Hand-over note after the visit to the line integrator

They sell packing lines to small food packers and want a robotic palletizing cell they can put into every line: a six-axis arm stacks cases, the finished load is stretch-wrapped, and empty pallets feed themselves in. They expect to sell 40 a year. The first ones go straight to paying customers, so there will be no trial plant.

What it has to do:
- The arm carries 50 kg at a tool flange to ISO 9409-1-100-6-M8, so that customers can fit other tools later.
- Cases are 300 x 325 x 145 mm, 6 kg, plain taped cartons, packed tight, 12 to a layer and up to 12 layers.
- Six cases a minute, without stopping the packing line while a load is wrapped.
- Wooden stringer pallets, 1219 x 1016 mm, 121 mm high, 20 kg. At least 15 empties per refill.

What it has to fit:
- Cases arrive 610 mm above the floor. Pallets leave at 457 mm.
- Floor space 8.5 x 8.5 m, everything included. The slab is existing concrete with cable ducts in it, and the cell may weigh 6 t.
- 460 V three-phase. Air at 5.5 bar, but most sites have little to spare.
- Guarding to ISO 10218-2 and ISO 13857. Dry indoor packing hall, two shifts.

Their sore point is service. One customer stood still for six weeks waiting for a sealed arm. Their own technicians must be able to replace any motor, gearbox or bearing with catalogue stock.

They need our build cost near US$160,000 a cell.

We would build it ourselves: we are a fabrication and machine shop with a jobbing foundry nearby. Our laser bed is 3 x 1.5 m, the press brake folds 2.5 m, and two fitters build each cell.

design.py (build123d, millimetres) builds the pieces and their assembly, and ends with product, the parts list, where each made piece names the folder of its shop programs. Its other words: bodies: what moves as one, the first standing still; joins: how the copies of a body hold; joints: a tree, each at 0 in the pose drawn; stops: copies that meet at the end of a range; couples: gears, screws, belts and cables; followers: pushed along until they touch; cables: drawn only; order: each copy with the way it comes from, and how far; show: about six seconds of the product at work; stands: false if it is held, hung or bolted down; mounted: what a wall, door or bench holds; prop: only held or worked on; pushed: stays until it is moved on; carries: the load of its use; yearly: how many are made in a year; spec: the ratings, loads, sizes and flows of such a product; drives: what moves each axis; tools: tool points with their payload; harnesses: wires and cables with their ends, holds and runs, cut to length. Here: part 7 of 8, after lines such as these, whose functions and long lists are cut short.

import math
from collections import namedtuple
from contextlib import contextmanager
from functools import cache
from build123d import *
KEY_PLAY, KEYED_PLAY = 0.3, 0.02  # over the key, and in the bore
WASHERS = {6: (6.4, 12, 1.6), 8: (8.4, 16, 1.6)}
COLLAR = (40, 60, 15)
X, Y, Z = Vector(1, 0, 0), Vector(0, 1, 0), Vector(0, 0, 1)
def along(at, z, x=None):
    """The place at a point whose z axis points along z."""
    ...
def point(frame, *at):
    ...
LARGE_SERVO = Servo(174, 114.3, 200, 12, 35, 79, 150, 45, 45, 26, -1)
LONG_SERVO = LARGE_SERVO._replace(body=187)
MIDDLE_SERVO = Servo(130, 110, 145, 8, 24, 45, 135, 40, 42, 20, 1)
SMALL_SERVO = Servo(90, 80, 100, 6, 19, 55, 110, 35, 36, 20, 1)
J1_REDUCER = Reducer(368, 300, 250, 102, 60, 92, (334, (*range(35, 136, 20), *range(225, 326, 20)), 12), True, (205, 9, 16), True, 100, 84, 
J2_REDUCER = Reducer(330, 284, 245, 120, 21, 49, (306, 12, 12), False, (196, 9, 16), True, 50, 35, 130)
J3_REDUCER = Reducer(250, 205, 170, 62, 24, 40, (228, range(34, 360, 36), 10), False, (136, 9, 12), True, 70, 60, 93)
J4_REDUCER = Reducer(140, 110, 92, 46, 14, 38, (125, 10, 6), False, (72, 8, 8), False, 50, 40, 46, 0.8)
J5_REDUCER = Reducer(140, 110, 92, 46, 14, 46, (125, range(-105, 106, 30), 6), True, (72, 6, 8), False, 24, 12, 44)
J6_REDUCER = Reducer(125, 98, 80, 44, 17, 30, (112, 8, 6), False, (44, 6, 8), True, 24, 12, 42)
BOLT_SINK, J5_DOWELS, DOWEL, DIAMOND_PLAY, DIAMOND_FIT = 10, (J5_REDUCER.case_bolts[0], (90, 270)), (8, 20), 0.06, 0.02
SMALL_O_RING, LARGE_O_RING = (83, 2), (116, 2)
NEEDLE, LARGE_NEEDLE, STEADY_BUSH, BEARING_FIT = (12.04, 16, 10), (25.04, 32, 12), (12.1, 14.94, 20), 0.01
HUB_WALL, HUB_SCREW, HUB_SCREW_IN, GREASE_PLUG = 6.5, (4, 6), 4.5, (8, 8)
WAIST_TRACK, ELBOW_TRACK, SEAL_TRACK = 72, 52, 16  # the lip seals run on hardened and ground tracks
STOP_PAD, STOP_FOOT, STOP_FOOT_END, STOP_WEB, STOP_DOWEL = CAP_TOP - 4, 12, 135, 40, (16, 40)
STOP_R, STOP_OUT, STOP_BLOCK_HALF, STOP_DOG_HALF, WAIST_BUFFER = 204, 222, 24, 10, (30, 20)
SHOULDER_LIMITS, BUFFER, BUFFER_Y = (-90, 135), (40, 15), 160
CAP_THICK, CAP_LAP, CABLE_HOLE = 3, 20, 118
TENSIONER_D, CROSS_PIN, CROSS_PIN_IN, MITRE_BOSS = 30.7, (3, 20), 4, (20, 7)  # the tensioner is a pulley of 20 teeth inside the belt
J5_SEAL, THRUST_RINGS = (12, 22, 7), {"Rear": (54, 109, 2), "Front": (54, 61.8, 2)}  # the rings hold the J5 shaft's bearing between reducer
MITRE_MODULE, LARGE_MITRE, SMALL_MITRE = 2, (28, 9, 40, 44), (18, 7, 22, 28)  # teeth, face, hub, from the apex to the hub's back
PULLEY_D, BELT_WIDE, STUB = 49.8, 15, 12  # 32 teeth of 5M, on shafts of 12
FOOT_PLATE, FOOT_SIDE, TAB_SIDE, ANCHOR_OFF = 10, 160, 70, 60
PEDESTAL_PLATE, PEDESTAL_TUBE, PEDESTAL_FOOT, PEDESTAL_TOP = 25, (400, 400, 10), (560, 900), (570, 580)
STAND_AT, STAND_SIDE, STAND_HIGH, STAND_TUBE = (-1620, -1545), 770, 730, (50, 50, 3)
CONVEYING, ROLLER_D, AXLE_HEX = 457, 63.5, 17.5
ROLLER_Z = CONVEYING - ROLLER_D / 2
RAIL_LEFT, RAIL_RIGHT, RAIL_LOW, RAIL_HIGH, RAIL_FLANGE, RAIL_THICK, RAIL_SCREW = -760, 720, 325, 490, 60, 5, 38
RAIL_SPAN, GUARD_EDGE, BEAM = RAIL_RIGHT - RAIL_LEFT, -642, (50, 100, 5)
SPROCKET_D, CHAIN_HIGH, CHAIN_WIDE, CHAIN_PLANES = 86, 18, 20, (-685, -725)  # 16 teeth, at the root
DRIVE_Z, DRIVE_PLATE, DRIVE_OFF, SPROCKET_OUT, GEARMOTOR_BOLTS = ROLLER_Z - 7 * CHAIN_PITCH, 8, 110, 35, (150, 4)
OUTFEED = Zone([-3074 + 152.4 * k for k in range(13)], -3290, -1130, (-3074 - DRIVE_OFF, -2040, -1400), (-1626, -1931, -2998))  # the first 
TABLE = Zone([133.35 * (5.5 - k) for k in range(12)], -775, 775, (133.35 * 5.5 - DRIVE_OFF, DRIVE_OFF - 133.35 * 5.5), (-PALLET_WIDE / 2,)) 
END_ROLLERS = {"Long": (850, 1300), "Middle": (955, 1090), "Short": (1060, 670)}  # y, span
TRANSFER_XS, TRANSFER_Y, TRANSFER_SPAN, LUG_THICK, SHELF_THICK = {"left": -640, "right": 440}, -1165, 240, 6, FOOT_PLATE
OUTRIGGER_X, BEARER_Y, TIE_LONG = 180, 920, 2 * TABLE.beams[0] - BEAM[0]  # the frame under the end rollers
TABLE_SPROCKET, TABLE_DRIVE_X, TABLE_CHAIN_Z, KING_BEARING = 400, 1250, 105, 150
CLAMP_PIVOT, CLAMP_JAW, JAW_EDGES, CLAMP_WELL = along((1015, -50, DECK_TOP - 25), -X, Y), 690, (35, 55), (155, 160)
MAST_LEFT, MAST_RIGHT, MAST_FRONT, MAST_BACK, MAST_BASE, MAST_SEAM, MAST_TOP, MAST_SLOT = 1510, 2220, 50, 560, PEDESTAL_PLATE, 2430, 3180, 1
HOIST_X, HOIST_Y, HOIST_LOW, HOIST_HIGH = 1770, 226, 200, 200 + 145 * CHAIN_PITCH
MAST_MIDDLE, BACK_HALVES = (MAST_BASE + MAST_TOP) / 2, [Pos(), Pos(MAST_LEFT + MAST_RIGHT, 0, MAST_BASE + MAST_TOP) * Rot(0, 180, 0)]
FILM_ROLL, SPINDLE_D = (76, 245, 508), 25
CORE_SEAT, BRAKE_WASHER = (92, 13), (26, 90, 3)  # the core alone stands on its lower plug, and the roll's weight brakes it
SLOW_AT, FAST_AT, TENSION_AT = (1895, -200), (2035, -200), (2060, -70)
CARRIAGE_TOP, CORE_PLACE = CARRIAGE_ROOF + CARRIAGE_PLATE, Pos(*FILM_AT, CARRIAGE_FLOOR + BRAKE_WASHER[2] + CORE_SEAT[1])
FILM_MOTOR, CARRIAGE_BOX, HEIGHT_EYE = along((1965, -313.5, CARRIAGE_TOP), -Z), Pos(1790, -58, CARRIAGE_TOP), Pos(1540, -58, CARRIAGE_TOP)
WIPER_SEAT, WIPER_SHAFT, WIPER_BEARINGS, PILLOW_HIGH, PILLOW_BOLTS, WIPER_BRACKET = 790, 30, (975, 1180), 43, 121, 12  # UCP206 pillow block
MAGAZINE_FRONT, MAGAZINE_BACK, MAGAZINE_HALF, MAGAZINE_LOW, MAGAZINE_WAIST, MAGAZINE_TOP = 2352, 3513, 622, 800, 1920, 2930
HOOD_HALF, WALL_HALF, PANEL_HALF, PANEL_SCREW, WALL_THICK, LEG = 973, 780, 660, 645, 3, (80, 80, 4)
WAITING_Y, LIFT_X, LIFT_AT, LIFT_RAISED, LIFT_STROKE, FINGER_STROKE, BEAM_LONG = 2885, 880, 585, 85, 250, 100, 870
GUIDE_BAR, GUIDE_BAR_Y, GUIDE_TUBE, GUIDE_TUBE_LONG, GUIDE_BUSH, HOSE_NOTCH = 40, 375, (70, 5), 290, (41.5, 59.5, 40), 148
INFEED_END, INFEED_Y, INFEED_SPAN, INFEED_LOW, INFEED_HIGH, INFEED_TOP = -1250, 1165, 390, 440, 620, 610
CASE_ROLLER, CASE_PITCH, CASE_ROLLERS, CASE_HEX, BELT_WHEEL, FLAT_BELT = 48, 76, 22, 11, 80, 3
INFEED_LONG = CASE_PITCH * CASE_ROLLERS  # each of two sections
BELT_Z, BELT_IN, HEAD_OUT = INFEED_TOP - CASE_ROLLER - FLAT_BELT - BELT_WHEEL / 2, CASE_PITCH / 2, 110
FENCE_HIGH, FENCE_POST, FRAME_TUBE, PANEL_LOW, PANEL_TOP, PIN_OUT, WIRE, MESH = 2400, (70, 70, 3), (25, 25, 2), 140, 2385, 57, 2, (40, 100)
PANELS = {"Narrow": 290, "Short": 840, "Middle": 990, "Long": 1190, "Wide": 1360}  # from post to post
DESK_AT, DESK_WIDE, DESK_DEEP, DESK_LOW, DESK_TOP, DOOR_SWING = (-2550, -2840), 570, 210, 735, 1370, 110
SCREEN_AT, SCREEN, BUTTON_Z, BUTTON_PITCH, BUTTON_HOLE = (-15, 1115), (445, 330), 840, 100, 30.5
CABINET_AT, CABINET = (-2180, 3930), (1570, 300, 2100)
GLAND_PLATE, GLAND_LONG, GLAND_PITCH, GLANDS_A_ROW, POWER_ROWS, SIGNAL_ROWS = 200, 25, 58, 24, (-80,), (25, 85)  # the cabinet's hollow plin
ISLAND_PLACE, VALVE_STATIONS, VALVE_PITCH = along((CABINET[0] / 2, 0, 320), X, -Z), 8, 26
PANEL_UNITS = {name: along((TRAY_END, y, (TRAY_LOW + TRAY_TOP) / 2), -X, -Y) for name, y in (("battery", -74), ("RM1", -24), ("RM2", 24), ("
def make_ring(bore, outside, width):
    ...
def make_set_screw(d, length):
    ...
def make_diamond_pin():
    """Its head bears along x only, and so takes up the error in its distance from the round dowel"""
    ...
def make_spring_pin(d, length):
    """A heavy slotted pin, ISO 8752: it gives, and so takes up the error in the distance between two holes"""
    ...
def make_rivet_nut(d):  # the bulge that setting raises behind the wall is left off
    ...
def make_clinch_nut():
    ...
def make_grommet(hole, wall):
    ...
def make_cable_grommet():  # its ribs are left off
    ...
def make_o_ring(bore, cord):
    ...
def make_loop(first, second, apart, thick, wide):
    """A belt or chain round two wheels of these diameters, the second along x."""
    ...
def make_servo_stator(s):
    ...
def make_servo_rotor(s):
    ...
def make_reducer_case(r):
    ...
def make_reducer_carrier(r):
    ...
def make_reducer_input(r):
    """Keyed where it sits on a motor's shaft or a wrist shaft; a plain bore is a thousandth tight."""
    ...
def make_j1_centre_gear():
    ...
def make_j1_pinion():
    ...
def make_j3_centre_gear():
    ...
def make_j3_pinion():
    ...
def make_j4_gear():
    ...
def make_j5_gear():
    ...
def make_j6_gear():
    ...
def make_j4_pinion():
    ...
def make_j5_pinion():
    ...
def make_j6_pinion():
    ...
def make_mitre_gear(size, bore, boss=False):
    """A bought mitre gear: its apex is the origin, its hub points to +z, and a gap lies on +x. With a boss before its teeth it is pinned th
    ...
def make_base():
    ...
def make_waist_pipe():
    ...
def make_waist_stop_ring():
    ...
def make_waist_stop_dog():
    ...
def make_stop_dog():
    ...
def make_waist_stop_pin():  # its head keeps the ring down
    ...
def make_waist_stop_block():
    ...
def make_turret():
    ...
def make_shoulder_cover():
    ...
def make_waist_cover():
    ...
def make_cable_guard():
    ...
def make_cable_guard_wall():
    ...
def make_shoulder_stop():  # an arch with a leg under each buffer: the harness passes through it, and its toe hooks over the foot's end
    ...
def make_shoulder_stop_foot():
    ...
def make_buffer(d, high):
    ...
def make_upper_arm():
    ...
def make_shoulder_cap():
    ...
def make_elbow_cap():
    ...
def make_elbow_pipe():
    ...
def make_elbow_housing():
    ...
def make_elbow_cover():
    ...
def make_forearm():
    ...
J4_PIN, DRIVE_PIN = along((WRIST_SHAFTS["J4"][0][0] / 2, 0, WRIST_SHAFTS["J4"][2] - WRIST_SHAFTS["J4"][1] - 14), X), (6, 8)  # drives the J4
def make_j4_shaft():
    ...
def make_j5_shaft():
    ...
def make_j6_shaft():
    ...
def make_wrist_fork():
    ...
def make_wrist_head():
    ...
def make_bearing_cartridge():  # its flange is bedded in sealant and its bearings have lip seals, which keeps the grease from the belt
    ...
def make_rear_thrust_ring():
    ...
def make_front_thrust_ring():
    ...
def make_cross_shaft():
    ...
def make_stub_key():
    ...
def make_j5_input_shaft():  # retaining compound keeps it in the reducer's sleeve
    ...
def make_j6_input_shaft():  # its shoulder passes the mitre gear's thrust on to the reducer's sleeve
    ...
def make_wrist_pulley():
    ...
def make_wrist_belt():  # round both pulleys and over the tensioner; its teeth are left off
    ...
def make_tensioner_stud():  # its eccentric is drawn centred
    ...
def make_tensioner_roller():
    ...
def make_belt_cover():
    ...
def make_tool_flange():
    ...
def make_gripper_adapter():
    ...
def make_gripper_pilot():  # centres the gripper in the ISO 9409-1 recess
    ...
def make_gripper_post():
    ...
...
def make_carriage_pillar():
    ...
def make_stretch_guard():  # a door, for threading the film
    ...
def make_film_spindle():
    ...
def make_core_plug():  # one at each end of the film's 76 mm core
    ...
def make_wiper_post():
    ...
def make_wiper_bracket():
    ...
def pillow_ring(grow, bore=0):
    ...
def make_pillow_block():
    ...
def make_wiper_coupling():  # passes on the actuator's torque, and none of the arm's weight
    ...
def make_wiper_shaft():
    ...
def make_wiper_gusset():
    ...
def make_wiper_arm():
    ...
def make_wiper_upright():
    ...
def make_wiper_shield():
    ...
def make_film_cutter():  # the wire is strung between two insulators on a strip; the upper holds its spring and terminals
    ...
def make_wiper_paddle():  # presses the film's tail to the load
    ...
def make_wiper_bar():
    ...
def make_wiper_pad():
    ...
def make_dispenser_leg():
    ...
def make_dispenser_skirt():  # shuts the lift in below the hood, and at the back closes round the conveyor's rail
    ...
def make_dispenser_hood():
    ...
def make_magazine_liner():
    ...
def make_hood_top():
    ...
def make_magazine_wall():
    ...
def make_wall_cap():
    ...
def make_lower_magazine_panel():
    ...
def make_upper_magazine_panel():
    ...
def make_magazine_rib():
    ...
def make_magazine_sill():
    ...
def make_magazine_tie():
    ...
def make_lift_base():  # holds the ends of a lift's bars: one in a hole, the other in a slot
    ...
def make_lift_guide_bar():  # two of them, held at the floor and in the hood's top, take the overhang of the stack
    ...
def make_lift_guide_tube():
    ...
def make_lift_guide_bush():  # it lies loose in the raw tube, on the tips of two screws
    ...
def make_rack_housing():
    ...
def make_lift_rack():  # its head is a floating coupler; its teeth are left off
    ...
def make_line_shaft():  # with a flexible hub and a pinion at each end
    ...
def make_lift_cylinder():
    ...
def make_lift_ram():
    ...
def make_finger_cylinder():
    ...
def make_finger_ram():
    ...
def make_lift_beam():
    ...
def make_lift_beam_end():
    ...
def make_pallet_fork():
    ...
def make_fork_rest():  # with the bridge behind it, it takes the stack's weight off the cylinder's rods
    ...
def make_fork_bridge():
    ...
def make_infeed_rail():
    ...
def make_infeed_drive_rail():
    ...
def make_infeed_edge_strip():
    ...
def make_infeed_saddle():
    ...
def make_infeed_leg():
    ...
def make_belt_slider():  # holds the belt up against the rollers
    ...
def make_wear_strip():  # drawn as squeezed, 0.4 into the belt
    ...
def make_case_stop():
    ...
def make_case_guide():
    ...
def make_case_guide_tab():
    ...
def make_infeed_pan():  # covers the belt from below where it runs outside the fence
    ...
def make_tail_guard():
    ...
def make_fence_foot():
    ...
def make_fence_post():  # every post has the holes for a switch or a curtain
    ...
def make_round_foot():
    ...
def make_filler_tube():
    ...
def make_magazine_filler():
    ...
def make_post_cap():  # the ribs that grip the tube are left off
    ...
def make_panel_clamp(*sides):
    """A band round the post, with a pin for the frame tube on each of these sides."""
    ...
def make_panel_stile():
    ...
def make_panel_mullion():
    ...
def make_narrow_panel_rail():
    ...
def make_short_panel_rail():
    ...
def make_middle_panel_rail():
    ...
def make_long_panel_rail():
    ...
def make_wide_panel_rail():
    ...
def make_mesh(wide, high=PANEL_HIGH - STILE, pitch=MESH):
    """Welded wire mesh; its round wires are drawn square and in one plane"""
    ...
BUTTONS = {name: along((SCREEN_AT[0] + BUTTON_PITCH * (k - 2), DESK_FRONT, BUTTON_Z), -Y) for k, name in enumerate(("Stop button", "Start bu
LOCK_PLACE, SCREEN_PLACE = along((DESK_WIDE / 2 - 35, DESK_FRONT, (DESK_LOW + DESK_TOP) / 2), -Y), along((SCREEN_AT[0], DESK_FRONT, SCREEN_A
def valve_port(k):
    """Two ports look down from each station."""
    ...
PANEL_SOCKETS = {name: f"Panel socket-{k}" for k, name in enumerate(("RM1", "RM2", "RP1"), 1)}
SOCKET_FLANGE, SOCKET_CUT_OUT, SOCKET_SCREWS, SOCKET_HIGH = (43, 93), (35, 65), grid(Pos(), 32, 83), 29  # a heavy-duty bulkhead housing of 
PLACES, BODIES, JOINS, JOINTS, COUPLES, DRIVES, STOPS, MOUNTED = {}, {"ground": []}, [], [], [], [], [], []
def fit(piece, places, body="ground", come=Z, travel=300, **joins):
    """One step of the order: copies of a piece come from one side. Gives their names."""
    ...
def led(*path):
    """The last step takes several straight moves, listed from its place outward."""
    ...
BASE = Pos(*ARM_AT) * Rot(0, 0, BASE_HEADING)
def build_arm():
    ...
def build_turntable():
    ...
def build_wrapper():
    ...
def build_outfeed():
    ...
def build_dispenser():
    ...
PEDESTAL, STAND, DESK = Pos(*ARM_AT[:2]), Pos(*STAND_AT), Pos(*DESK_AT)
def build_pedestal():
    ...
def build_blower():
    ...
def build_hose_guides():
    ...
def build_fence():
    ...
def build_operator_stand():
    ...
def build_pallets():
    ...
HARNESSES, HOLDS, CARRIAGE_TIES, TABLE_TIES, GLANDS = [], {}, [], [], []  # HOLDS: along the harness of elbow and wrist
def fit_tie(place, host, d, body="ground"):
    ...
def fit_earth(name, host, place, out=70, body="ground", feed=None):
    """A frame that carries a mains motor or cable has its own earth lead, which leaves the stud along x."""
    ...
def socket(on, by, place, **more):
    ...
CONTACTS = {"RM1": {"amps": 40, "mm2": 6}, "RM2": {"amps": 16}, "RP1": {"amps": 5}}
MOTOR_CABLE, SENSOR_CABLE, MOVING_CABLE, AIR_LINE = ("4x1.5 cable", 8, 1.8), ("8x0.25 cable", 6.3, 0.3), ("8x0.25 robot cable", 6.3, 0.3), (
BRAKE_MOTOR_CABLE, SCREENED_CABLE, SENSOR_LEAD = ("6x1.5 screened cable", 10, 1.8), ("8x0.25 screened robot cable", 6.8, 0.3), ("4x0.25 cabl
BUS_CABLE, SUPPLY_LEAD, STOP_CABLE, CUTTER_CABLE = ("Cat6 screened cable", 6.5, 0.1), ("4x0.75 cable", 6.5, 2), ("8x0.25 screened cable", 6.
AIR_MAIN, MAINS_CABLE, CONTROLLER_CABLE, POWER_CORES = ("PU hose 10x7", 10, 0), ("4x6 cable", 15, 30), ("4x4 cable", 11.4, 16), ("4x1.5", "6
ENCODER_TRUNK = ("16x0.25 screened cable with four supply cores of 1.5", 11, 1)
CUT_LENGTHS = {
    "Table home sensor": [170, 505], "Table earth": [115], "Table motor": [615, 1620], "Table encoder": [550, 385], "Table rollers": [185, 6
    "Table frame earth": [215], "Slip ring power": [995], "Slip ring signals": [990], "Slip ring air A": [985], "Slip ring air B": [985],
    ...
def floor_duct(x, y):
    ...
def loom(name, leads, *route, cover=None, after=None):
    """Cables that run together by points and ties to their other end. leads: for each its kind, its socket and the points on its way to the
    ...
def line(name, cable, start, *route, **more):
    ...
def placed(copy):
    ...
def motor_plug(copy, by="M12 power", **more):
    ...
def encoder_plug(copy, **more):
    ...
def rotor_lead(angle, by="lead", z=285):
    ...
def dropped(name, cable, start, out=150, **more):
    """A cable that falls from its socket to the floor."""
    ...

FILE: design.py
def wire_turntable():
    """Three phases and earth pass on the slip ring's power rings, and the sensors on its signal rings."""
    line("Table rollers", MOTOR_CABLE, motor_plug("Roller gearmotor-1"), (-265, 715, 315), fit_tie(Pos(-245, TABLE.beams[0], RAIL_LOW), "Cross beam-1", 8, "table"),
         (-170, 420, 340), rotor_lead(90), after="Table rail-1")
    TABLE_TIES.append(fit_tie(Pos(OUTRIGGER_X, -380, RAIL_LOW), "Table tie-2", SENSOR_LEAD[1], "table"))
    fit_earth("Table frame", "Track disc-1", Pos(-110, -220, RAIL_LOW - BEAM[1]) * Rot(0, 0, 90), body="table", feed=rotor_lead(-135))
    for name, cable, x in (("power", MOTOR_CABLE, 5), ("signals", ("12x0.25 screened cable", 7.9, 0.3), -5)):
        line(f"Slip ring {name}", cable, socket("Slip ring stator-1", "screw", along((x, -12, KING_BEARING + 5), -Z)), (x, 5, 68), (x, 70, 55),
             (100 + 4 * x, 500, 20), (120 + 4 * x, 770, 55), floor_duct(120 + 4 * x, 830), after="Table chain-1")
    for name, side in (("A", 1), ("B", -1)):
        line(f"Slip ring air {name}", AIR_LINE, socket("Slip ring stator-1", "fitting", along((14 * side, 5, KING_BEARING + 5), -Z)), (13 * side, 0, 85), (7 * side, -16, 58), (5 * side, -70, 55),
             (80 * side, -500, 20), floor_duct(100 * side, -820), after="Table chain-1")


def wire_film_clamp(ties):
    lines = (("air A", AIR_LINE, "fitting", 25), ("sensors", SENSOR_CABLE, "lead", 50), ("air B", AIR_LINE, "fitting", 72))
    for k, ((name, cable, by, high), tie) in enumerate(zip(lines, ties), -1):
        line(f"Film clamp {name}", cable, socket("Rotary actuator-1", by, CLAMP_PIVOT * along((0, 50, high), Y)), point(CLAMP_PIVOT, 15 + 15 * k, 170 - 15 * k, high + 25),
             (800, tie["at"][1], 270), tie, (OUTRIGGER_X + 50, 50 * k, 335), (OUTRIGGER_X - 30, 50 * k, 335), rotor_lead(25 * k, by), after="Film clamp arm-1")


def wire_mast():
    def on_back(x, z, turn=0):
        return fit_tie(along((x, MAST_BACK, z), -Y) * Rot(0, 0, turn), f"Mast back-{1 + (z > MAST_MIDDLE)}", 15)

    def way_out(x):
        return (x, 470, 150), (x, MAST_BACK, 72), floor_duct(x, 680)

    def port(side, y, by):
        return socket("Carriage box-1", by, CARRIAGE_BOX * along((10 + 60 * side, y, 45), X * side))

    hoist, film = [on_back(*at) for at in ((1740, 2600), (1635, 1700), (1635, 1000), (1635, 330))], [on_back(*at) for at in ((2170, 1750), (2040, 1880, 90), (1710, 1880, 90), (1580, 1700), (1580, 1000), (1600, 330))]
    loom("Hoist", [(BRAKE_MOTOR_CABLE, motor_plug("Brake gearmotor-2", "M17 6", exit=[0, 0, -1])), (SCREENED_CABLE, encoder_plug("Brake gearmotor-2", exit=[0, 0, -1]))],
         *hoist, *way_out(1632), after=film[-1]["tie"])
    loom("Film carriage", [(("4x1.5 robot cable", 8, 1.2), motor_plug("Light gearmotor-1", exit=[0, 1, 0]), (1975, -190, 1150)), (SCREENED_CABLE, port(1, -45, "M12 8"))],
         *CARRIAGE_TIES, (2030, 172, 330), (2060, 230, 200), (2110, 370, 150), (2160, 470, 330), (2170, 510, 900), *film, *way_out(1608), after=film[-1]["tie"])
    line("Height eye", SENSOR_LEAD, socket("Photo eye-1", "M12 4", HEIGHT_EYE * along((22, 0, 30), X)), port(-1, 0, "screw"), cover="yellow sleeve")
    line("Film tension", ("4x0.25 screened cable", 5.3, 0.1), socket("Film roller axle-3", "lead", placed("Film roller axle-3") * Pos(0, 0, FILM_SPAN + 12)),
         (2000, -60, CARRIAGE_TOP + 85), port(1, 10, "M12 4"), after=film[-1]["tie"])


def wire_fork(side, cylinder, hood):
    """Its lines arch up inside the hood, which leaves them slack for the lift's stroke."""
    place = placed(cylinder)
    leads = [(cable, socket(cylinder, by, place * Pos(LIFT_X + x, -85, LIFT_AT + 82)), point(place, LIFT_X + x, -85, 900), point(place, LIFT_X + 40 + x / 2, 30, 1040))
             for cable, by, x in ((AIR_LINE, "fitting", -30), (MOVING_CABLE, "M12 8", 0), (AIR_LINE, "fitting", 30))]
    tie = fit_tie(place * along((HOOD_HALF - WALL_THICK, HOSE_NOTCH, MAGAZINE_LOW + 50), -X), hood, 13)
    loom(f"{side.capitalize()} fork", leads, tie, floor_duct(*point(place, HOOD_HALF - 22, HOSE_NOTCH, 0)[:2]), after=tie["tie"])


def wire_controller():
    for k, (name, cable) in enumerate({"RM1": ("12x4 cable", 18.9, 17.7), "RM2": ("24x1.5 cable", 17.7, 7.1), "RP1": ENCODER_TRUNK}.items()):
        rear = STAND * along((260 - 60 * k, 240, 380), Y)
        line(f"Robot cable {name}", cable, socket(PANEL_SOCKETS[name], "heavy-duty", BASE * PANEL_UNITS[name] * Pos(0, 0, SOCKET_HIGH), keyed="coding pins", **CONTACTS[name]),
             (rear.position.X, -1110, 720), socket("Robot controller-1", "heavy-duty", rear, keyed="coding pins", **CONTACTS[name]))
    for name, cable, by, x in (("supply", CONTROLLER_CABLE, "M40", -150), ("stop lines", STOP_CABLE, "M12 8", -215), ("bus", BUS_CABLE, "RJ45", -255)):
        dropped(f"Controller {name}", cable, socket("Robot controller-1", by, STAND * along((x, 240, 420), Y)), 215)
    pendant = fit("Teach pendant", STAND * PENDANT_PLACE, rests="Robot controller-1")
    led([0, 0, HOLSTER_HIGH + 5], [-300, 0, 0])
    line("Teach pendant", ("16x0.25 screened cable", 9, 1), socket(pendant, "lead", placed(pendant) * along((0, PENDANT[1] / 2, 120), Y)), point(STAND, -380, 190, 370), point(STAND, -490, 190, 230),
         socket("Robot controller-1", "M23 17", STAND * along((-300, 150, 140), -X)))  # the spare length of its lead is left off
    line("Blower", ("4x1.5 cable", 8, 7), socket("Blower-1", "M12 power", STAND * along((45, -45, STAND_HIGH + 470), -X)), point(STAND, -230, -260, 900), point(STAND, -200, -410, 690),
         floor_duct(*point(STAND, -120, -410, 0)[:2]), cover="yellow sleeve")


def wire_operator_stand(fork):
    duct, loop = floor_duct(*DESK_AT), [point(DESK, -240, -20, 910), point(DESK, -130, 50, 900), point(DESK, 0, 0, DESK_LOW + 20)]
    ends = {name: socket(f"{name}-1", "screw", DESK * place * along((0, 0, -50), -Z), pitch=6) for name, place in BUTTONS.items()}
    ends["Screen"] = socket("Touch screen-1", "M12 8", DESK * SCREEN_PLACE * along((0, 15 - SCREEN[1] / 2, -38), -Y))
    trunk, *branches = CUT_LENGTHS["Operator stand"]
    HARNESSES.append({"name": "Operator stand", "after": "Cable grommet-2", "ends": {**ends, "feed": duct}, "holds": {"fork": fork},
                      "runs": [{"via": ["fork", trunk, *loop, "feed"], "cover": "braid"}, *(["fork", length, end] for end, length in zip(ends, branches))],
                      "cables": [{"kind": "8x0.34 cable" if end == "Screen" else "4x0.34 cable", "d": 6.8 if end == "Screen" else 5.2, "from": end, "to": "feed", "amps": 1.7 if end == "Screen" else 0.1} for end in ends]})


def wire_cabinet():
    """Every cable, earth lead and hose that drops into the ducts comes up again: cables through a gland each, power apart from signals, and hoses at the valve island."""
    island, ports = placed("Valve island-1"), map(valve_port, range(2 * VALVE_STATIONS))
    for name, cable, by, out in (("bus", BUS_CABLE, "M12 8", 65), ("supply", SUPPLY_LEAD, "M12 4", 95)):
        dropped(f"Valve island {name}", cable, socket("Valve island-1", by, island * along((45, -VALVE_STATIONS * VALVE_PITCH / 2 - 25, out), X)))
    power, signals = (iter([along((GLAND_PITCH * (k - (GLANDS_A_ROW - 1) / 2), y, GLAND_PLATE - GLAND_LONG), -Z) for y in rows for k in range(GLANDS_A_ROW)]) for rows in (POWER_ROWS, SIGNAL_ROWS))

    def gland(row, d):
        GLANDS.append((next(row), d))
        return socket("Control cabinet-1", "lead", Pos(*CABINET_AT) * GLANDS[-1][0])

    def rise(name, end, **content):
        HARNESSES.append({"name": name, "ends": {"unit": end, "feed": floor_duct(*end["at"][:2])}, "runs": [["unit", *CUT_LENGTHS[end["on"]], "feed"]], **content})

    for harness in [h for h in HARNESSES if h["ends"].get("feed", {}).get("by") == "open" and h["name"] != "Air supply"]:
        for net, _, _, size, amps in harness.get("wires", []):
            rise(f"{harness['name']}, cabinet end", gland(power, 5), wires=[[net, "unit.1", "feed.1", size, amps]])
        for k, cable in enumerate(cables := harness.get("cables", []), 1):
            end = socket("Valve island-1", "fitting", island * next(ports)) if "hose" in cable["kind"] else gland(power if cable["kind"].startswith(POWER_CORES) else signals, cable["d"])
            rise(harness["name"] + f" {k}" * (len(cables) > 1) + ", cabinet end", end, cables=[{**cable, "from": "unit"}])
    kind, d, amps = MAINS_CABLE
    rise("Mains supply", gland(power, d), cables=[{"kind": kind, "d": d, "from": "unit", "to": "feed", "amps": amps}])


for build in (build_turntable, build_wrapper, build_outfeed, build_dispenser, build_pedestal, build_arm, build_hose_guides, build_blower, build_fence, build_operator_stand, build_pallets):
    build()


def pose(*angles):
    return {f"J{k}": angle for k, angle in enumerate(angles, 1)}


OVER_INFEED, AT_INFEED = pose(18, 75.8, -66.9, 0, -8.9, -72), pose(18, 97.4, -87.2, 0, -10.2, -72)  # the pad lies across the lane, clear of the next case
ON_THE_WAY = pose(-20, 35, -25, 30, -20, -60)
OVER_PALLET, AT_PALLET = pose(-64.9, 54.6, -39.8, 0, -14.8, -44.9), pose(-64.9, 69.5, -46.8, 0, -22.7, -44.9)  # the far corner of the pattern, with the table indexed
HEAVY_ROLLER = "conveyor roller 63.5 on a 17.5 hexagon axle, cut to length, with two No. 60 sprockets where it is driven"
LIGHT_ROLLER = "conveyor roller for 390 between frames, on an 11 hexagon axle, tube 48 or 80"
RACK_SET = "rack and pinion synchronising set 4500 N: two gearboxes on stands, module 2.5, 20 teeth, round racks 32 x 485 with floating couplers, line shaft 120 N m with keyed flexible hubs"
FILM_ROLLER_SET = "pre-stretch roller set 610: two urethane rollers 110 with sprockets and four idlers 50, one with a load cell in its axle"


if __name__ == "__main__":
    assembly = Compound(children=[
        *[at * make_servo_stator(LARGE_SERVO) for at in PLACES["J1 motor stator"]],  # J1 motor stator
        *[at * make_servo_rotor(LARGE_SERVO) for at in PLACES["J1 motor rotor"]],  # J1 motor rotor
        *[at * make_servo_stator(LONG_SERVO) for at in PLACES["J2 motor stator"]],  # J2 motor stator
        *[at * make_servo_rotor(LONG_SERVO) for at in PLACES["J2 motor rotor"]],  # J2 motor rotor
        *[at * make_servo_stator(MIDDLE_SERVO) for at in PLACES["J3 motor stator"]],  # J3 motor stator
        *[at * make_servo_rotor(MIDDLE_SERVO) for at in PLACES["J3 motor rotor"]],  # J3 motor rotor
        *[at * make_servo_stator(SMALL_SERVO) for at in PLACES["Wrist motor stator"]],  # Wrist motor stator
        *[at * make_servo_rotor(SMALL_SERVO) for at in PLACES["Wrist motor rotor"]],  # Wrist motor rotor
        *[at * make_reducer_case(J1_REDUCER) for at in PLACES["J1 reducer case"]],  # J1 reducer case
        *[at * make_reducer_carrier(J1_REDUCER) for at in PLACES["J1 reducer carrier"]],  # J1 reducer carrier
        *[at * make_reducer_input(J1_REDUCER) for at in PLACES["J1 reducer input"]],  # J1 reducer input
        *[at * make_reducer_case(J2_REDUCER) for at in PLACES["J2 reducer case"]],  # J2 reducer case
        *[at * make_reducer_carrier(J2_REDUCER) for at in PLACES["J2 reducer carrier"]],  # J2 reducer carrier
        *[at * make_reducer_input(J2_REDUCER) for at in PLACES["J2 reducer input"]],  # J2 reducer input
        *[at * make_reducer_case(J3_REDUCER) for at in PLACES["J3 reducer case"]],  # J3 reducer case
        *[at * make_reducer_carrier(J3_REDUCER) for at in PLACES["J3 reducer carrier"]],  # J3 reducer carrier
        *[at * make_reducer_input(J3_REDUCER) for at in PLACES["J3 reducer input"]],  # J3 reducer input
        *[at * make_reducer_case(J4_REDUCER) for at in PLACES["J4 reducer case"]],  # J4 reducer case
        *[at * make_reducer_carrier(J4_REDUCER) for at in PLACES["J4 reducer carrier"]],  # J4 reducer carrier
        *[at * make_reducer_input(J4_REDUCER) for at in PLACES["J4 reducer input"]],  # J4 reducer input
        *[at * make_reducer_case(J5_REDUCER) for at in PLACES["J5 reducer case"]],  # J5 reducer case
        *[at * make_reducer_carrier(J5_REDUCER) for at in PLACES["J5 reducer carrier"]],  # J5 reducer carrier
        *[at * make_reducer_input(J5_REDUCER) for at in PLACES["J5 reducer input"]],  # J5 reducer input
        *[at * make_reducer_case(J6_REDUCER) for at in PLACES["J6 reducer case"]],  # J6 reducer case
        *[at * make_reducer_carrier(J6_REDUCER) for at in PLACES["J6 reducer carrier"]],  # J6 reducer carrier
        *[at * make_reducer_input(J6_REDUCER) for at in PLACES["J6 reducer input"]],  # J6 reducer input
        *[at * make_j1_centre_gear() for at in PLACES["J1 centre gear"]],  # J1 centre gear
        *[at * make_j1_pinion() for at in PLACES["J1 pinion"]],  # J1 pinion
        *[at * make_j3_centre_gear() for at in PLACES["J3 centre gear"]],  # J3 centre gear
        *[at * make_j3_pinion() for at in PLACES["J3 pinion"]],  # J3 pinion
        *[at * make_j4_gear() for at in PLACES["J4 gear"]],  # J4 gear
        *[at * make_j5_gear() for at in PLACES["J5 gear"]],  # J5 gear
        *[at * make_j6_gear() for at in PLACES["J6 gear"]],  # J6 gear
        *[at * make_j4_pinion() for at in PLACES["J4 pinion"]],  # J4 pinion
        *[at * make_j5_pinion() for at in PLACES["J5 pinion"]],  # J5 pinion
        *[at * make_j6_pinion() for at in PLACES["J6 pinion"]],  # J6 pinion
        *[at * make_mitre_gear(LARGE_MITRE, 25 - BEARING_FIT) for at in PLACES["J5 driving mitre gear"]],  # J5 driving mitre gear
        *[at * make_mitre_gear(LARGE_MITRE, STUB) for at in PLACES["J5 driven mitre gear"]],  # J5 driven mitre gear
        *[at * make_mitre_gear(SMALL_MITRE, STUB + KEYED_PLAY, boss=True) for at in PLACES["J6 driving mitre gear"]],  # J6 driving mitre gear
        *[at * make_mitre_gear(SMALL_MITRE, STUB) for at in PLACES["J6 mitre gear"]],  # J6 mitre gear
        *[at * make_ring(0, *CROSS_PIN) for at in PLACES["Cross pin"]],  # Cross pin
        *[at * make_ring(0, CROSS_PIN[0], 10) for at in PLACES["Short cross pin"]],  # Short cross pin
        *[at * make_ring(0, *DRIVE_PIN) for at in PLACES["Drive pin"]],  # Drive pin
        *[at * make_stub_key() for at in PLACES["Input key"]],  # Input key
        *[at * make_set_screw(*HUB_SCREW) for at in PLACES["Pinion set screw"]],  # Pinion set screw

        *[at * make_set_screw(*GREASE_PLUG) for at in PLACES["Grease plug"]],  # Grease plug
        *[at * make_base() for at in PLACES["Base"]],  # Base
        *[at * make_waist_pipe() for at in PLACES["Waist pipe"]],  # Waist pipe
        *[at * make_waist_stop_ring() for at in PLACES["Waist stop ring"]],  # Waist stop ring
        *[at * make_waist_stop_dog() for at in PLACES["Waist stop dog"]],  # Waist stop dog
        *[at * make_stop_dog() for at in PLACES["Stop dog"]],  # Stop dog
        *[at * make_waist_stop_pin() for at in PLACES["Waist stop pin"]],  # Waist stop pin
        *[at * make_waist_stop_block() for at in PLACES["Waist stop block"]],  # Waist stop block
        *[at * make_buffer(*WAIST_BUFFER) for at in PLACES["Waist buffer"]],  # Waist buffer
        *[at * make_turret() for at in PLACES["Turret"]],  # Turret
        *[at * make_shoulder_cover() for at in PLACES["Shoulder cover"]],  # Shoulder cover
        *[at * make_waist_cover() for at in PLACES["Waist cover"]],  # Waist cover
        *[at * make_cable_guard() for at in PLACES["Cable guard"]],  # Cable guard
        *[at * make_cable_guard_wall() for at in PLACES["Cable guard wall"]],  # Cable guard wall
        *[at * make_shoulder_stop() for at in PLACES["Shoulder stop"]],  # Shoulder stop
        *[at * make_shoulder_stop_foot() for at in PLACES["Shoulder stop foot"]],  # Shoulder stop foot
        *[at * make_upper_arm() for at in PLACES["Upper arm"]],  # Upper arm
        *[at * make_shoulder_cap() for at in PLACES["Shoulder cap"]],  # Shoulder cap
        *[at * make_elbow_cap() for at in PLACES["Elbow cap"]],  # Elbow cap
        *[at * make_elbow_pipe() for at in PLACES["Elbow pipe"]],  # Elbow pipe
        *[at * make_elbow_housing() for at in PLACES["Elbow housing"]],  # Elbow housing
        *[at * make_elbow_cover() for at in PLACES["Elbow cover"]],  # Elbow cover
        *[at * make_forearm() for at in PLACES["Forearm"]],  # Forearm
        *[at * make_j4_shaft() for at in PLACES["J4 shaft"]],  # J4 shaft
        *[at * make_j5_shaft() for at in PLACES["J5 shaft"]],  # J5 shaft
        *[at * make_j6_shaft() for at in PLACES["J6 shaft"]],  # J6 shaft
        *[at * make_wrist_fork() for at in PLACES["Wrist fork"]],  # Wrist fork
        *[at * make_wrist_head() for at in PLACES["Wrist head"]],  # Wrist head
        *[at * make_bearing_cartridge() for at in PLACES["Bearing cartridge"]],  # Bearing cartridge
        *[at * make_rear_thrust_ring() for at in PLACES["Rear thrust ring"]],  # Rear thrust ring
        *[at * make_front_thrust_ring() for at in PLACES["Front thrust ring"]],  # Front thrust ring
        *[at * make_cross_shaft() for at in PLACES["Cross shaft"]],  # Cross shaft
        *[at * make_j5_input_shaft() for at in PLACES["J5 input shaft"]],  # J5 input shaft
        *[at * make_j6_input_shaft() for at in PLACES["J6 input shaft"]],  # J6 input shaft
        *[at * make_tensioner_stud() for at in PLACES["Belt tensioner stud"]],  # Belt tensioner stud
        *[at * make_tensioner_roller() for at in PLACES["Belt tensioner roller"]],  # Belt tensioner roller
        *[at * make_ring(*STEADY_BUSH) for at in PLACES["Steady bush"]],  # Steady bush
        *[at * make_grommet(CABLE_HOLE, CAP_THICK) for at in PLACES["Shoulder grommet"]],  # Shoulder grommet
        *[at * make_ring(*WASHERS[8]) for at in PLACES["Washer M8"]],  # Washer M8
        *[at * make_clinch_nut() for at in PLACES["Clinch nut M5"]],  # Clinch nut M5
        *[at * make_rivet_nut(5) for at in PLACES["Rivet nut M5"]],  # Rivet nut M5
        *[at * make_rivet_nut(6) for at in PLACES["Rivet nut M6"]],  # Rivet nut M6
        *[at * make_rivet_nut(10) for at in PLACES["Rivet nut M10"]],  # Rivet nut M10
        *[at * make_wrist_pulley() for at in PLACES["Wrist pulley"]],  # Wrist pulley
        *[at * make_wrist_belt() for at in PLACES["Wrist belt"]],  # Wrist belt
        *[at * make_ring(*WASHERS[6]) for at in PLACES["Washer M6"]],  # Washer M6
        *[at * make_ring(*NEEDLE) for at in PLACES["Needle bearing"]],  # Needle bearing
        *[at * make_ring(*LARGE_NEEDLE) for at in PLACES["Large needle bearing"]],  # Large needle bearing
        *[at * make_ring(WAIST_TRACK, 85, 8) for at in PLACES["Waist seal"]],  # Waist seal
        *[at * make_ring(ELBOW_TRACK, 68, 8) for at in PLACES["Elbow seal"]],  # Elbow seal
        *[at * make_ring(40, 52, 7) for at in PLACES["Forearm seal"]],  # Forearm seal
        *[at * make_ring(*J5_SEAL) for at in PLACES["Wrist seal"]],  # Wrist seal
        *[at * make_o_ring(*SMALL_O_RING) for at in PLACES["O-ring 83x2"]],  # O-ring 83x2
        *[at * make_o_ring(*LARGE_O_RING) for at in PLACES["O-ring 116x2"]],  # O-ring 116x2
        *[at * make_buffer(*BUFFER) for at in PLACES["Shoulder buffer"]],  # Shoulder buffer
        *[at * make_belt_cover() for at in PLACES["Belt cover"]],  # Belt cover
        *[at * make_tool_flange() for at in PLACES["Tool flange"]],  # Tool flange
        *[at * make_ring(0, *DOWEL) for at in PLACES["Dowel"]],  # Dowel
        *[at * make_spring_pin(*STOP_DOWEL) for at in PLACES["Stop dowel"]],  # Stop dowel
        *[at * make_diamond_pin() for at in PLACES["Diamond pin"]],  # Diamond pin
        *[at * make_gripper_adapter() for at in PLACES["Gripper adapter"]],  # Gripper adapter
        *[at * make_gripper_pilot() for at in PLACES["Gripper pilot"]],  # Gripper pilot
        *[at * make_gripper_post() for at in PLACES["Gripper post"]],  # Gripper post
        *[at * make_gripper_body() for at in PLACES["Gripper body"]],  # Gripper body
        *[at * make_valve_plate() for at in PLACES["Valve plate"]],  # Valve plate
        *[at * make_suction_pad() for at in PLACES["Suction pad"]],  # Suction pad
        *[at * make_hose_inlet() for at in PLACES["Hose inlet"]],  # Hose inlet
        *[at * make_release_valve() for at in PLACES["Release valve"]],  # Release valve
        *[at * make_anchor(12, FOOT_PLATE) for at in PLACES["Floor anchor"]],  # Floor anchor
        *[at * make_levelling_foot() for at in PLACES["Levelling foot"]],  # Levelling foot
        *[at * make_anchor(20, PEDESTAL_PLATE) for at in PLACES["Heavy anchor"]],  # Heavy anchor
        *[at * make_gearmotor_case() for at in PLACES["Roller gearmotor"]],  # Roller gearmotor
        *[at * make_gearmotor_shaft() for at in PLACES["Roller gearmotor shaft"]],  # Roller gearmotor shaft
        *[at * make_gearmotor_case(encoder=True) for at in PLACES["Brake gearmotor"]],  # Brake gearmotor
        *[at * make_gearmotor_shaft() for at in PLACES["Brake gearmotor shaft"]],  # Brake gearmotor shaft
        *[at * make_gearmotor_case() for at in PLACES["Light gearmotor"]],  # Light gearmotor
        *[at * make_gearmotor_shaft() for at in PLACES["Light gearmotor shaft"]],  # Light gearmotor shaft
        *[at * make_drive_wheel(SPROCKET_D, CHAIN_WIDE) for at in PLACES["Drive sprocket"]],  # Drive sprocket
        *[at * make_idler_stud() for at in PLACES["Hoist idler stud"]],  # Hoist idler stud
        *[at * make_idler_sprocket() for at in PLACES["Hoist idler sprocket"]],  # Hoist idler sprocket
        *[at * make_ring(*COLLAR) for at in PLACES["Clamp collar"]],  # Clamp collar
        *[at * make_roller(ROLLER_D, RAIL_SPAN, PALLET_SPROCKETS) for at in PLACES["Pallet roller"]],  # Pallet roller
        *[at * make_roller(ROLLER_D, RAIL_SPAN, PALLET_SPROCKETS) for at in PLACES["Table roller"]],  # Table roller
        *[at * make_axle_end() for at in PLACES["Roller axle end"]],  # Roller axle end
        *[at * make_roller(ROLLER_D, END_ROLLERS["Long"][1]) for at in PLACES["Long end roller"]],  # Long end roller
        *[at * make_roller(ROLLER_D, END_ROLLERS["Middle"][1]) for at in PLACES["Middle end roller"]],  # Middle end roller
        *[at * make_roller(ROLLER_D, END_ROLLERS["Short"][1]) for at in PLACES["Short end roller"]],  # Short end roller
        *[at * make_roller(ROLLER_D, TRANSFER_SPAN) for at in PLACES["Transfer roller"]],  # Transfer roller
        *[at * make_roller(CASE_ROLLER, INFEED_SPAN, (), CASE_HEX) for at in PLACES["Case roller"]],  # Case roller
        *[at * make_roller_axle(INFEED_SPAN, CASE_HEX) for at in PLACES["Case roller axle"]],  # Case roller axle
        *[at * make_roller(BELT_WHEEL, INFEED_SPAN, (), CASE_HEX) for at in PLACES["Tail pulley"]],  # Tail pulley
        *[at * make_roller(110, FILM_SPAN, (SLOW_WHEEL, (SPROCKET_D, FILM_SPAN - 25)), neck=70) for at in PLACES["Slow stretch roller"]],  # Slow stretch roller
        *[at * make_roller(110, FILM_SPAN, (FAST_WHEEL,), neck=70) for at in PLACES["Fast stretch roller"]],  # Fast stretch roller
        *[at * make_roller(50, FILM_SPAN) for at in PLACES["Guide roller"]],  # Guide roller
        *[at * make_roller_axle(FILM_SPAN) for at in PLACES["Film roller axle"]],  # Film roller axle
        *[at * make_chain(OUTFEED.rollers[1] - OUTFEED.rollers[0]) for at in PLACES["Roller chain"]],  # Roller chain
        *[at * make_chain(ROLLER_Z - DRIVE_Z) for at in PLACES["Short chain"]],  # Short chain
        *[at * make_chain(TABLE_DRIVE_X, TABLE_SPROCKET) for at in PLACES["Table chain"]],  # Table chain
        *[at * make_chain(HOIST_HIGH - HOIST_LOW) for at in PLACES["Hoist chain"]],  # Hoist chain
        *[at * make_attachment_plate() for at in PLACES["Attachment plate"]],  # Attachment plate
        *[at * make_loop(SLOW_WHEEL[0], FAST_WHEEL[0], math.dist(SLOW_AT, FAST_AT), 9, 12) for at in PLACES["Stretch chain"]],  # Stretch chain
        *[at * make_actuator_body() for at in PLACES["Rotary actuator"]],  # Rotary actuator
        *[at * make_actuator_table() for at in PLACES["Rotary actuator table"]],  # Rotary actuator table
        *[at * make_wiper_coupling() for at in PLACES["Wiper coupling"]],  # Wiper coupling
        *[at * make_pillow_block() for at in PLACES["Pillow block"]],  # Pillow block
        *[at * pillow_ring(0, WIPER_SHAFT) for at in PLACES["Pillow block ring"]],  # Pillow block ring
        *[at * make_vacuum_filter() for at in PLACES["Vacuum filter"]],  # Vacuum filter
        *[at * make_reversing_valve() for at in PLACES["Reversing valve"]],  # Reversing valve
        *[at * make_lock_out_valve() for at in PLACES["Air lock-out valve"]],  # Air lock-out valve
        *[at * make_pilot_valve() for at in PLACES["Pilot valve"]],  # Pilot valve
        *[at * make_sensor() for at in PLACES["Photo sensor"]],  # Photo sensor
        *[at * make_light_curtain() for at in PLACES["Light curtain"]],  # Light curtain
        *[at * make_curtain_bracket() for at in PLACES["Curtain bracket"]],  # Curtain bracket
        *[at * make_slim_curtain() for at in PLACES["Infeed curtain"]],  # Infeed curtain
        *[at * make_gate_switch() for at in PLACES["Gate switch"]],  # Gate switch
        *[at * make_gate_switch() for at in PLACES["Reset station"]],  # Reset station
        *[at * make_signal_tower() for at in PLACES["Signal tower"]],  # Signal tower
        *[at * make_signal_lamps() for at in PLACES["Signal tiers"]],  # Signal tiers
        *[at * make_photo_eye() for at in PLACES["Photo eye"]],  # Photo eye
        *[at * make_gap_eye() for at in PLACES["Gap eye"]],  # Gap eye
        *[at * make_reflector() for at in PLACES["Reflector"]],  # Reflector
        *[at * make_carriage_box() for at in PLACES["Carriage box"]],  # Carriage box
        *[at * make_field_block() for at in PLACES["Field block"]],  # Field block
        *[at * make_pedestal_foot() for at in PLACES["Pedestal foot"]],  # Pedestal foot
        *[at * make_pedestal_column() for at in PLACES["Pedestal column"]],  # Pedestal column
        *[at * make_pedestal_gusset() for at in PLACES["Pedestal gusset"]],  # Pedestal gusset
        *[at * make_pedestal_top() for at in PLACES["Pedestal top"]],  # Pedestal top
        *[at * make_vacuum_bracket() for at in PLACES["Vacuum bracket"]],  # Vacuum bracket
        *[at * make_stand_leg() for at in PLACES["Stand leg"]],  # Stand leg
        *[at * make_stand_rail() for at in PLACES["Stand rail"]],  # Stand rail
        *[at * make_stand_top() for at in PLACES["Stand top"]],  # Stand top
        *[at * make_stand_tab() for at in PLACES["Stand tab"]],  # Stand tab
        *[at * make_robot_controller() for at in PLACES["Robot controller"]],  # Robot controller
        *[at * make_teach_pendant() for at in PLACES["Teach pendant"]],  # Teach pendant
        *[at * make_blower() for at in PLACES["Blower"]],  # Blower
        *[at * make_turret_rod() for at in PLACES["Turret rod"]],  # Turret rod
        *[at * make_hose_mast() for at in PLACES["Hose mast"]],  # Hose mast
        *[at * make_hose_cross_rod() for at in PLACES["Hose cross rod"]],  # Hose cross rod
        *[at * make_hose_top_rod() for at in PLACES["Hose top rod"]],  # Hose top rod
        *[at * make_hose_rail_stub() for at in PLACES["Hose rail stub"]],  # Hose rail stub
        *[at * make_hose_rail() for at in PLACES["Hose rail"]],  # Hose rail
        *[at * make_swivel_sleeve() for at in PLACES["Swivel clamp sleeve"]],  # Swivel clamp sleeve
        *[at * make_swivel_head() for at in PLACES["Swivel clamp head"]],  # Swivel clamp head
        *[at * make_guide_holder() for at in PLACES["Hose guide holder"]],  # Hose guide holder
        *[at * make_guide_ring() for at in PLACES["Hose guide ring"]],  # Hose guide ring
        *[at * make_outfeed_left_rail() for at in PLACES["Outfeed left rail"]],  # Outfeed left rail
        *[at * make_outfeed_right_rail() for at in PLACES["Outfeed right rail"]],  # Outfeed right rail
        *[at * make_supply_rail() for at in PLACES["Supply rail"]],  # Supply rail
        *[at * make_table_rail() for at in PLACES["Table rail"]],  # Table rail
        *[at * make_outfeed_chain_guard() for at in PLACES["Outfeed chain guard"]],  # Outfeed chain guard
        *[at * make_outfeed_chain_pan() for at in PLACES["Outfeed chain pan"]],  # Outfeed chain pan
        *[at * make_supply_chain_guard() for at in PLACES["Supply chain guard"]],  # Supply chain guard
        *[at * make_table_chain_guard() for at in PLACES["Table chain guard"]],  # Table chain guard
        *[at * make_cross_beam() for at in PLACES["Cross beam"]],  # Cross beam
        *[at * make_conveyor_leg() for at in PLACES["Conveyor leg"]],  # Conveyor leg
        *[at * make_leg_tab() for at in PLACES["Leg tab"]],  # Leg tab
        *[at * make_leg_brace() for at in PLACES["Leg brace"]],  # Leg brace
        *[at * make_drive_guard_side() for at in PLACES["Drive guard side"]],  # Drive guard side
        *[at * make_drive_guard_tray() for at in PLACES["Drive guard tray"]],  # Drive guard tray
        *[at * make_drive_plate() for at in PLACES["Drive plate"]],  # Drive plate
        *[at * make_end_stop() for at in PLACES["End stop"]],  # End stop
        *[at * make_end_stop_tab() for at in PLACES["End stop tab"]],  # End stop tab
        *[at * make_photo_eye_bracket() for at in PLACES["Photo eye bracket"]],  # Photo eye bracket
        *[at * make_gap_eye_bracket() for at in PLACES["Gap eye bracket"]],  # Gap eye bracket
        *[at * make_mounting_strap() for at in PLACES["Mounting strap"]],  # Mounting strap
        *[at * make_roller_lug() for at in PLACES["Roller lug"]],  # Roller lug
        *[at * make_pallet() for at in PLACES["Pallet"]],  # Pallet
        *[at * make_case() for at in PLACES["Case"]],  # Case
        *[at * make_table_base() for at in PLACES["Table base"]],  # Table base
        *[at * make_castor_fork() for at in PLACES["Table wheel fork"]],  # Table wheel fork
        *[at * make_castor_wheel() for at in PLACES["Table wheel"]],  # Table wheel
        *[at * make_king_post() for at in PLACES["King post"]],  # King post
        *[at * make_table_hub() for at in PLACES["Table hub"]],  # Table hub
        *[at * make_track_disc() for at in PLACES["Track disc"]],  # Track disc
        *[at * make_table_tie() for at in PLACES["Table tie"]],  # Table tie
        *[at * make_table_outrigger() for at in PLACES["Table outrigger"]],  # Table outrigger
        *[at * make_slip_ring_stator() for at in PLACES["Slip ring stator"]],  # Slip ring stator
        *[at * make_slip_ring_rotor() for at in PLACES["Slip ring rotor"]],  # Slip ring rotor
        *[at * make_table_sprocket() for at in PLACES["Table sprocket"]],  # Table sprocket
        *[at * make_left_deck() for at in PLACES["Left deck"]],  # Left deck
        *[at * make_right_deck() for at in PLACES["Right deck"]],  # Right deck
        *[at * make_deck_skirt() for at in PLACES["Deck skirt"]],  # Deck skirt
        *[at * make_table_end_plate() for at in PLACES["Table end plate"]],  # Table end plate
        *[at * make_film_deflector() for at in PLACES["Film deflector"]],  # Film deflector
        *[at * make_film_clamp_base() for at in PLACES["Film clamp base"]],  # Film clamp base
        *[at * make_film_clamp_arm() for at in PLACES["Film clamp arm"]],  # Film clamp arm
        *[at * make_anvil() for at in PLACES["Film clamp anvil"]],  # Film clamp anvil
        *[at * make_cable_grommet() for at in PLACES["Cable grommet"]],  # Cable grommet
        *[at * make_mast_base() for at in PLACES["Mast base"]],  # Mast base
        *[at * make_table_drive_guard() for at in PLACES["Table drive guard"]],  # Table drive guard
        *[at * make_mast_column() for at in PLACES["Mast column"]],  # Mast column
        *[at * make_hoist_plate() for at in PLACES["Hoist plate"]],  # Hoist plate
        *[at * make_lower_left_mast_shell() for at in PLACES["Lower left mast shell"]],  # Lower left mast shell
        *[at * make_lower_right_mast_shell() for at in PLACES["Lower right mast shell"]],  # Lower right mast shell
        *[at * make_upper_left_mast_shell() for at in PLACES["Upper left mast shell"]],  # Upper left mast shell
        *[at * make_upper_right_mast_shell() for at in PLACES["Upper right mast shell"]],  # Upper right mast shell
        *[at * make_mast_back() for at in PLACES["Mast back"]],  # Mast back
        *[at * make_mast_hatch() for at in PLACES["Mast hatch"]],  # Mast hatch
        *[at * make_mast_cap() for at in PLACES["Mast cap"]],  # Mast cap
        *[at * make_column_plug() for at in PLACES["Column plug"]],  # Column plug
        *[at * make_shell_post() for at in PLACES["Shell post"]],  # Shell post
        *[at * make_carriage_sleeve() for at in PLACES["Carriage sleeve"]],  # Carriage sleeve
        *[at * make_sleeve_liner() for at in PLACES["Sleeve liner"]],  # Sleeve liner
        *[at * make_carriage_arm() for at in PLACES["Carriage arm"]],  # Carriage arm
        *[at * make_chain_anchor() for at in PLACES["Chain anchor"]],  # Chain anchor
        *[at * make_carriage_floor() for at in PLACES["Carriage floor"]],  # Carriage floor
        *[at * make_carriage_roof() for at in PLACES["Carriage roof"]],  # Carriage roof
        *[at * make_carriage_pillar() for at in PLACES["Carriage pillar"]],  # Carriage pillar
        *[at * make_stretch_guard() for at in PLACES["Stretch guard"]],  # Stretch guard
        *[at * make_film_spindle() for at in PLACES["Film spindle"]],  # Film spindle
        *[at * make_core_plug() for at in PLACES["Core plug"]],  # Core plug
        *[at * make_ring(*FILM_ROLL) for at in PLACES["Film roll"]],  # Film roll
        *[at * make_ring(*BRAKE_WASHER) for at in PLACES["Brake washer"]],  # Brake washer
        *[at * make_wiper_post() for at in PLACES["Wiper post"]],  # Wiper post
        *[at * make_wiper_bracket() for at in PLACES["Wiper bracket"]],  # Wiper bracket
        *[at * make_wiper_shaft() for at in PLACES["Wiper shaft"]],  # Wiper shaft
        *[at * make_wiper_gusset() for at in PLACES["Wiper gusset"]],  # Wiper gusset
        *[at * make_wiper_arm() for at in PLACES["Wiper arm"]],  # Wiper arm
        *[at * make_wiper_upright() for at in PLACES["Wiper upright"]],  # Wiper upright
        *[at * make_wiper_shield() for at in PLACES["Wiper shield"]],  # Wiper shield
        *[at * make_film_cutter() for at in PLACES["Film cutter"]],  # Film cutter
        *[at * make_wiper_paddle() for at in PLACES["Wiper paddle"]],  # Wiper paddle
        *[at * make_wiper_bar() for at in PLACES["Wiper bar"]],  # Wiper bar
        *[at * make_wiper_pad() for at in PLACES["Wiper pad"]],  # Wiper pad
        *[at * make_dispenser_leg() for at in PLACES["Dispenser leg"]],  # Dispenser leg
        *[at * make_dispenser_hood() for at in PLACES["Dispenser hood"]],  # Dispenser hood
        *[at * make_dispenser_skirt() for at in PLACES["Dispenser skirt"]],  # Dispenser skirt
        *[at * make_magazine_liner() for at in PLACES["Magazine liner"]],  # Magazine liner
        *[at * make_hood_top() for at in PLACES["Hood top"]],  # Hood top
        *[at * make_magazine_wall() for at in PLACES["Magazine wall"]],  # Magazine wall
        *[at * make_wall_cap() for at in PLACES["Wall cap"]],  # Wall cap
        *[at * make_lower_magazine_panel() for at in PLACES["Lower magazine panel"]],  # Lower magazine panel
        *[at * make_upper_magazine_panel() for at in PLACES["Upper magazine panel"]],  # Upper magazine panel
        *[at * make_magazine_rib() for at in PLACES["Magazine rib"]],  # Magazine rib
        *[at * make_magazine_tie() for at in PLACES["Magazine tie"]],  # Magazine tie
        *[at * make_magazine_sill() for at in PLACES["Magazine sill"]],  # Magazine sill
        *[at * make_lift_cylinder() for at in PLACES["Lift cylinder"]],  # Lift cylinder
        *[at * make_lift_ram() for at in PLACES["Lift ram"]],  # Lift ram
        *[at * make_finger_cylinder() for at in PLACES["Fork cylinder"]],  # Fork cylinder
        *[at * make_finger_ram() for at in PLACES["Fork ram"]],  # Fork ram
        *[at * make_lift_beam() for at in PLACES["Lift beam"]],  # Lift beam
        *[at * make_lift_base() for at in PLACES["Lift base"]],  # Lift base
        *[at * make_rack_housing() for at in PLACES["Rack housing"]],  # Rack housing
        *[at * make_lift_rack() for at in PLACES["Lift rack"]],  # Lift rack
        *[at * make_line_shaft() for at in PLACES["Line shaft"]],  # Line shaft
        *[at * make_lift_guide_bar() for at in PLACES["Lift guide bar"]],  # Lift guide bar
        *[at * make_lift_guide_tube() for at in PLACES["Lift guide tube"]],  # Lift guide tube
        *[at * make_lift_guide_bush() for at in PLACES["Lift guide bush"]],  # Lift guide bush
        *[at * make_lift_beam_end() for at in PLACES["Lift beam end"]],  # Lift beam end
        *[at * make_pallet_fork() for at in PLACES["Pallet fork"]],  # Pallet fork
        *[at * make_fork_rest() for at in PLACES["Fork rest"]],  # Fork rest
        *[at * make_fork_bridge() for at in PLACES["Fork bridge"]],  # Fork bridge
        *[at * make_infeed_rail() for at in PLACES["Infeed rail"]],  # Infeed rail
        *[at * make_infeed_drive_rail() for at in PLACES["Infeed drive rail"]],  # Infeed drive rail
        *[at * make_infeed_edge_strip() for at in PLACES["Infeed edge strip"]],  # Infeed edge strip
        *[at * make_infeed_saddle() for at in PLACES["Infeed saddle"]],  # Infeed saddle
        *[at * make_infeed_leg() for at in PLACES["Infeed leg"]],  # Infeed leg
        *[at * make_belt_slider() for at in PLACES["Belt slider"]],  # Belt slider
        *[at * make_case_stop() for at in PLACES["Case stop"]],  # Case stop
        *[at * make_case_guide() for at in PLACES["Case guide"]],  # Case guide
        *[at * make_case_guide_tab() for at in PLACES["Case guide tab"]],  # Case guide tab
        *[at * make_infeed_pan() for at in PLACES["Infeed pan"]],  # Infeed pan
        *[at * make_tail_guard() for at in PLACES["Tail guard"]],  # Tail guard
        *[at * make_wear_strip() for at in PLACES["Wear strip"]],  # Wear strip
        *[at * make_drive_wheel(BELT_WHEEL, 44) for at in PLACES["Head pulley"]],  # Head pulley
        *[at * make_loop(BELT_WHEEL, BELT_WHEEL, 2 * (INFEED_LONG - BELT_IN) + HEAD_OUT, FLAT_BELT, 40) for at in PLACES["Infeed belt"]],  # Infeed belt
        *[at * make_fence_foot() for at in PLACES["Fence foot"]],  # Fence foot
        *[at * make_round_foot() for at in PLACES["Round foot"]],  # Round foot
        *[at * make_fence_post() for at in PLACES["Fence post"]],  # Fence post
        *[at * make_post_cap() for at in PLACES["Post cap"]],  # Post cap
        *[at * make_panel_clamp(0) for at in PLACES["End clamp"]],  # End clamp
        *[at * make_panel_clamp(0, 180) for at in PLACES["Line clamp"]],  # Line clamp
        *[at * make_panel_clamp(0, 90) for at in PLACES["Corner clamp"]],  # Corner clamp
        *[at * make_panel_stile() for at in PLACES["Panel stile"]],  # Panel stile
        *[at * make_filler_tube() for at in PLACES["Filler tube"]],  # Filler tube

        *[at * make_magazine_filler() for at in PLACES["Magazine filler"]],  # Magazine filler
        *[at * make_panel_mullion() for at in PLACES["Panel mullion"]],  # Panel mullion
        *[at * make_narrow_panel_rail() for at in PLACES["Narrow panel rail"]],  # Narrow panel rail
        *[at * make_short_panel_rail() for at in PLACES["Short panel rail"]],  # Short panel rail
        *[at * make_middle_panel_rail() for at in PLACES["Middle panel rail"]],  # Middle panel rail
        *[at * make_long_panel_rail() for at in PLACES["Long panel rail"]],  # Long panel rail
        *[at * make_wide_panel_rail() for at in PLACES["Wide panel rail"]],  # Wide panel rail
        *[at * make_mesh(PANELS["Short"] - 2 * PIN_OUT) for at in PLACES["Short mesh"]],  # Short mesh
        *[at * make_mesh(PANELS["Middle"] - 2 * PIN_OUT) for at in PLACES["Middle mesh"]],  # Middle mesh
        *[at * make_mesh(PANELS["Long"] - 2 * PIN_OUT) for at in PLACES["Long mesh"]],  # Long mesh
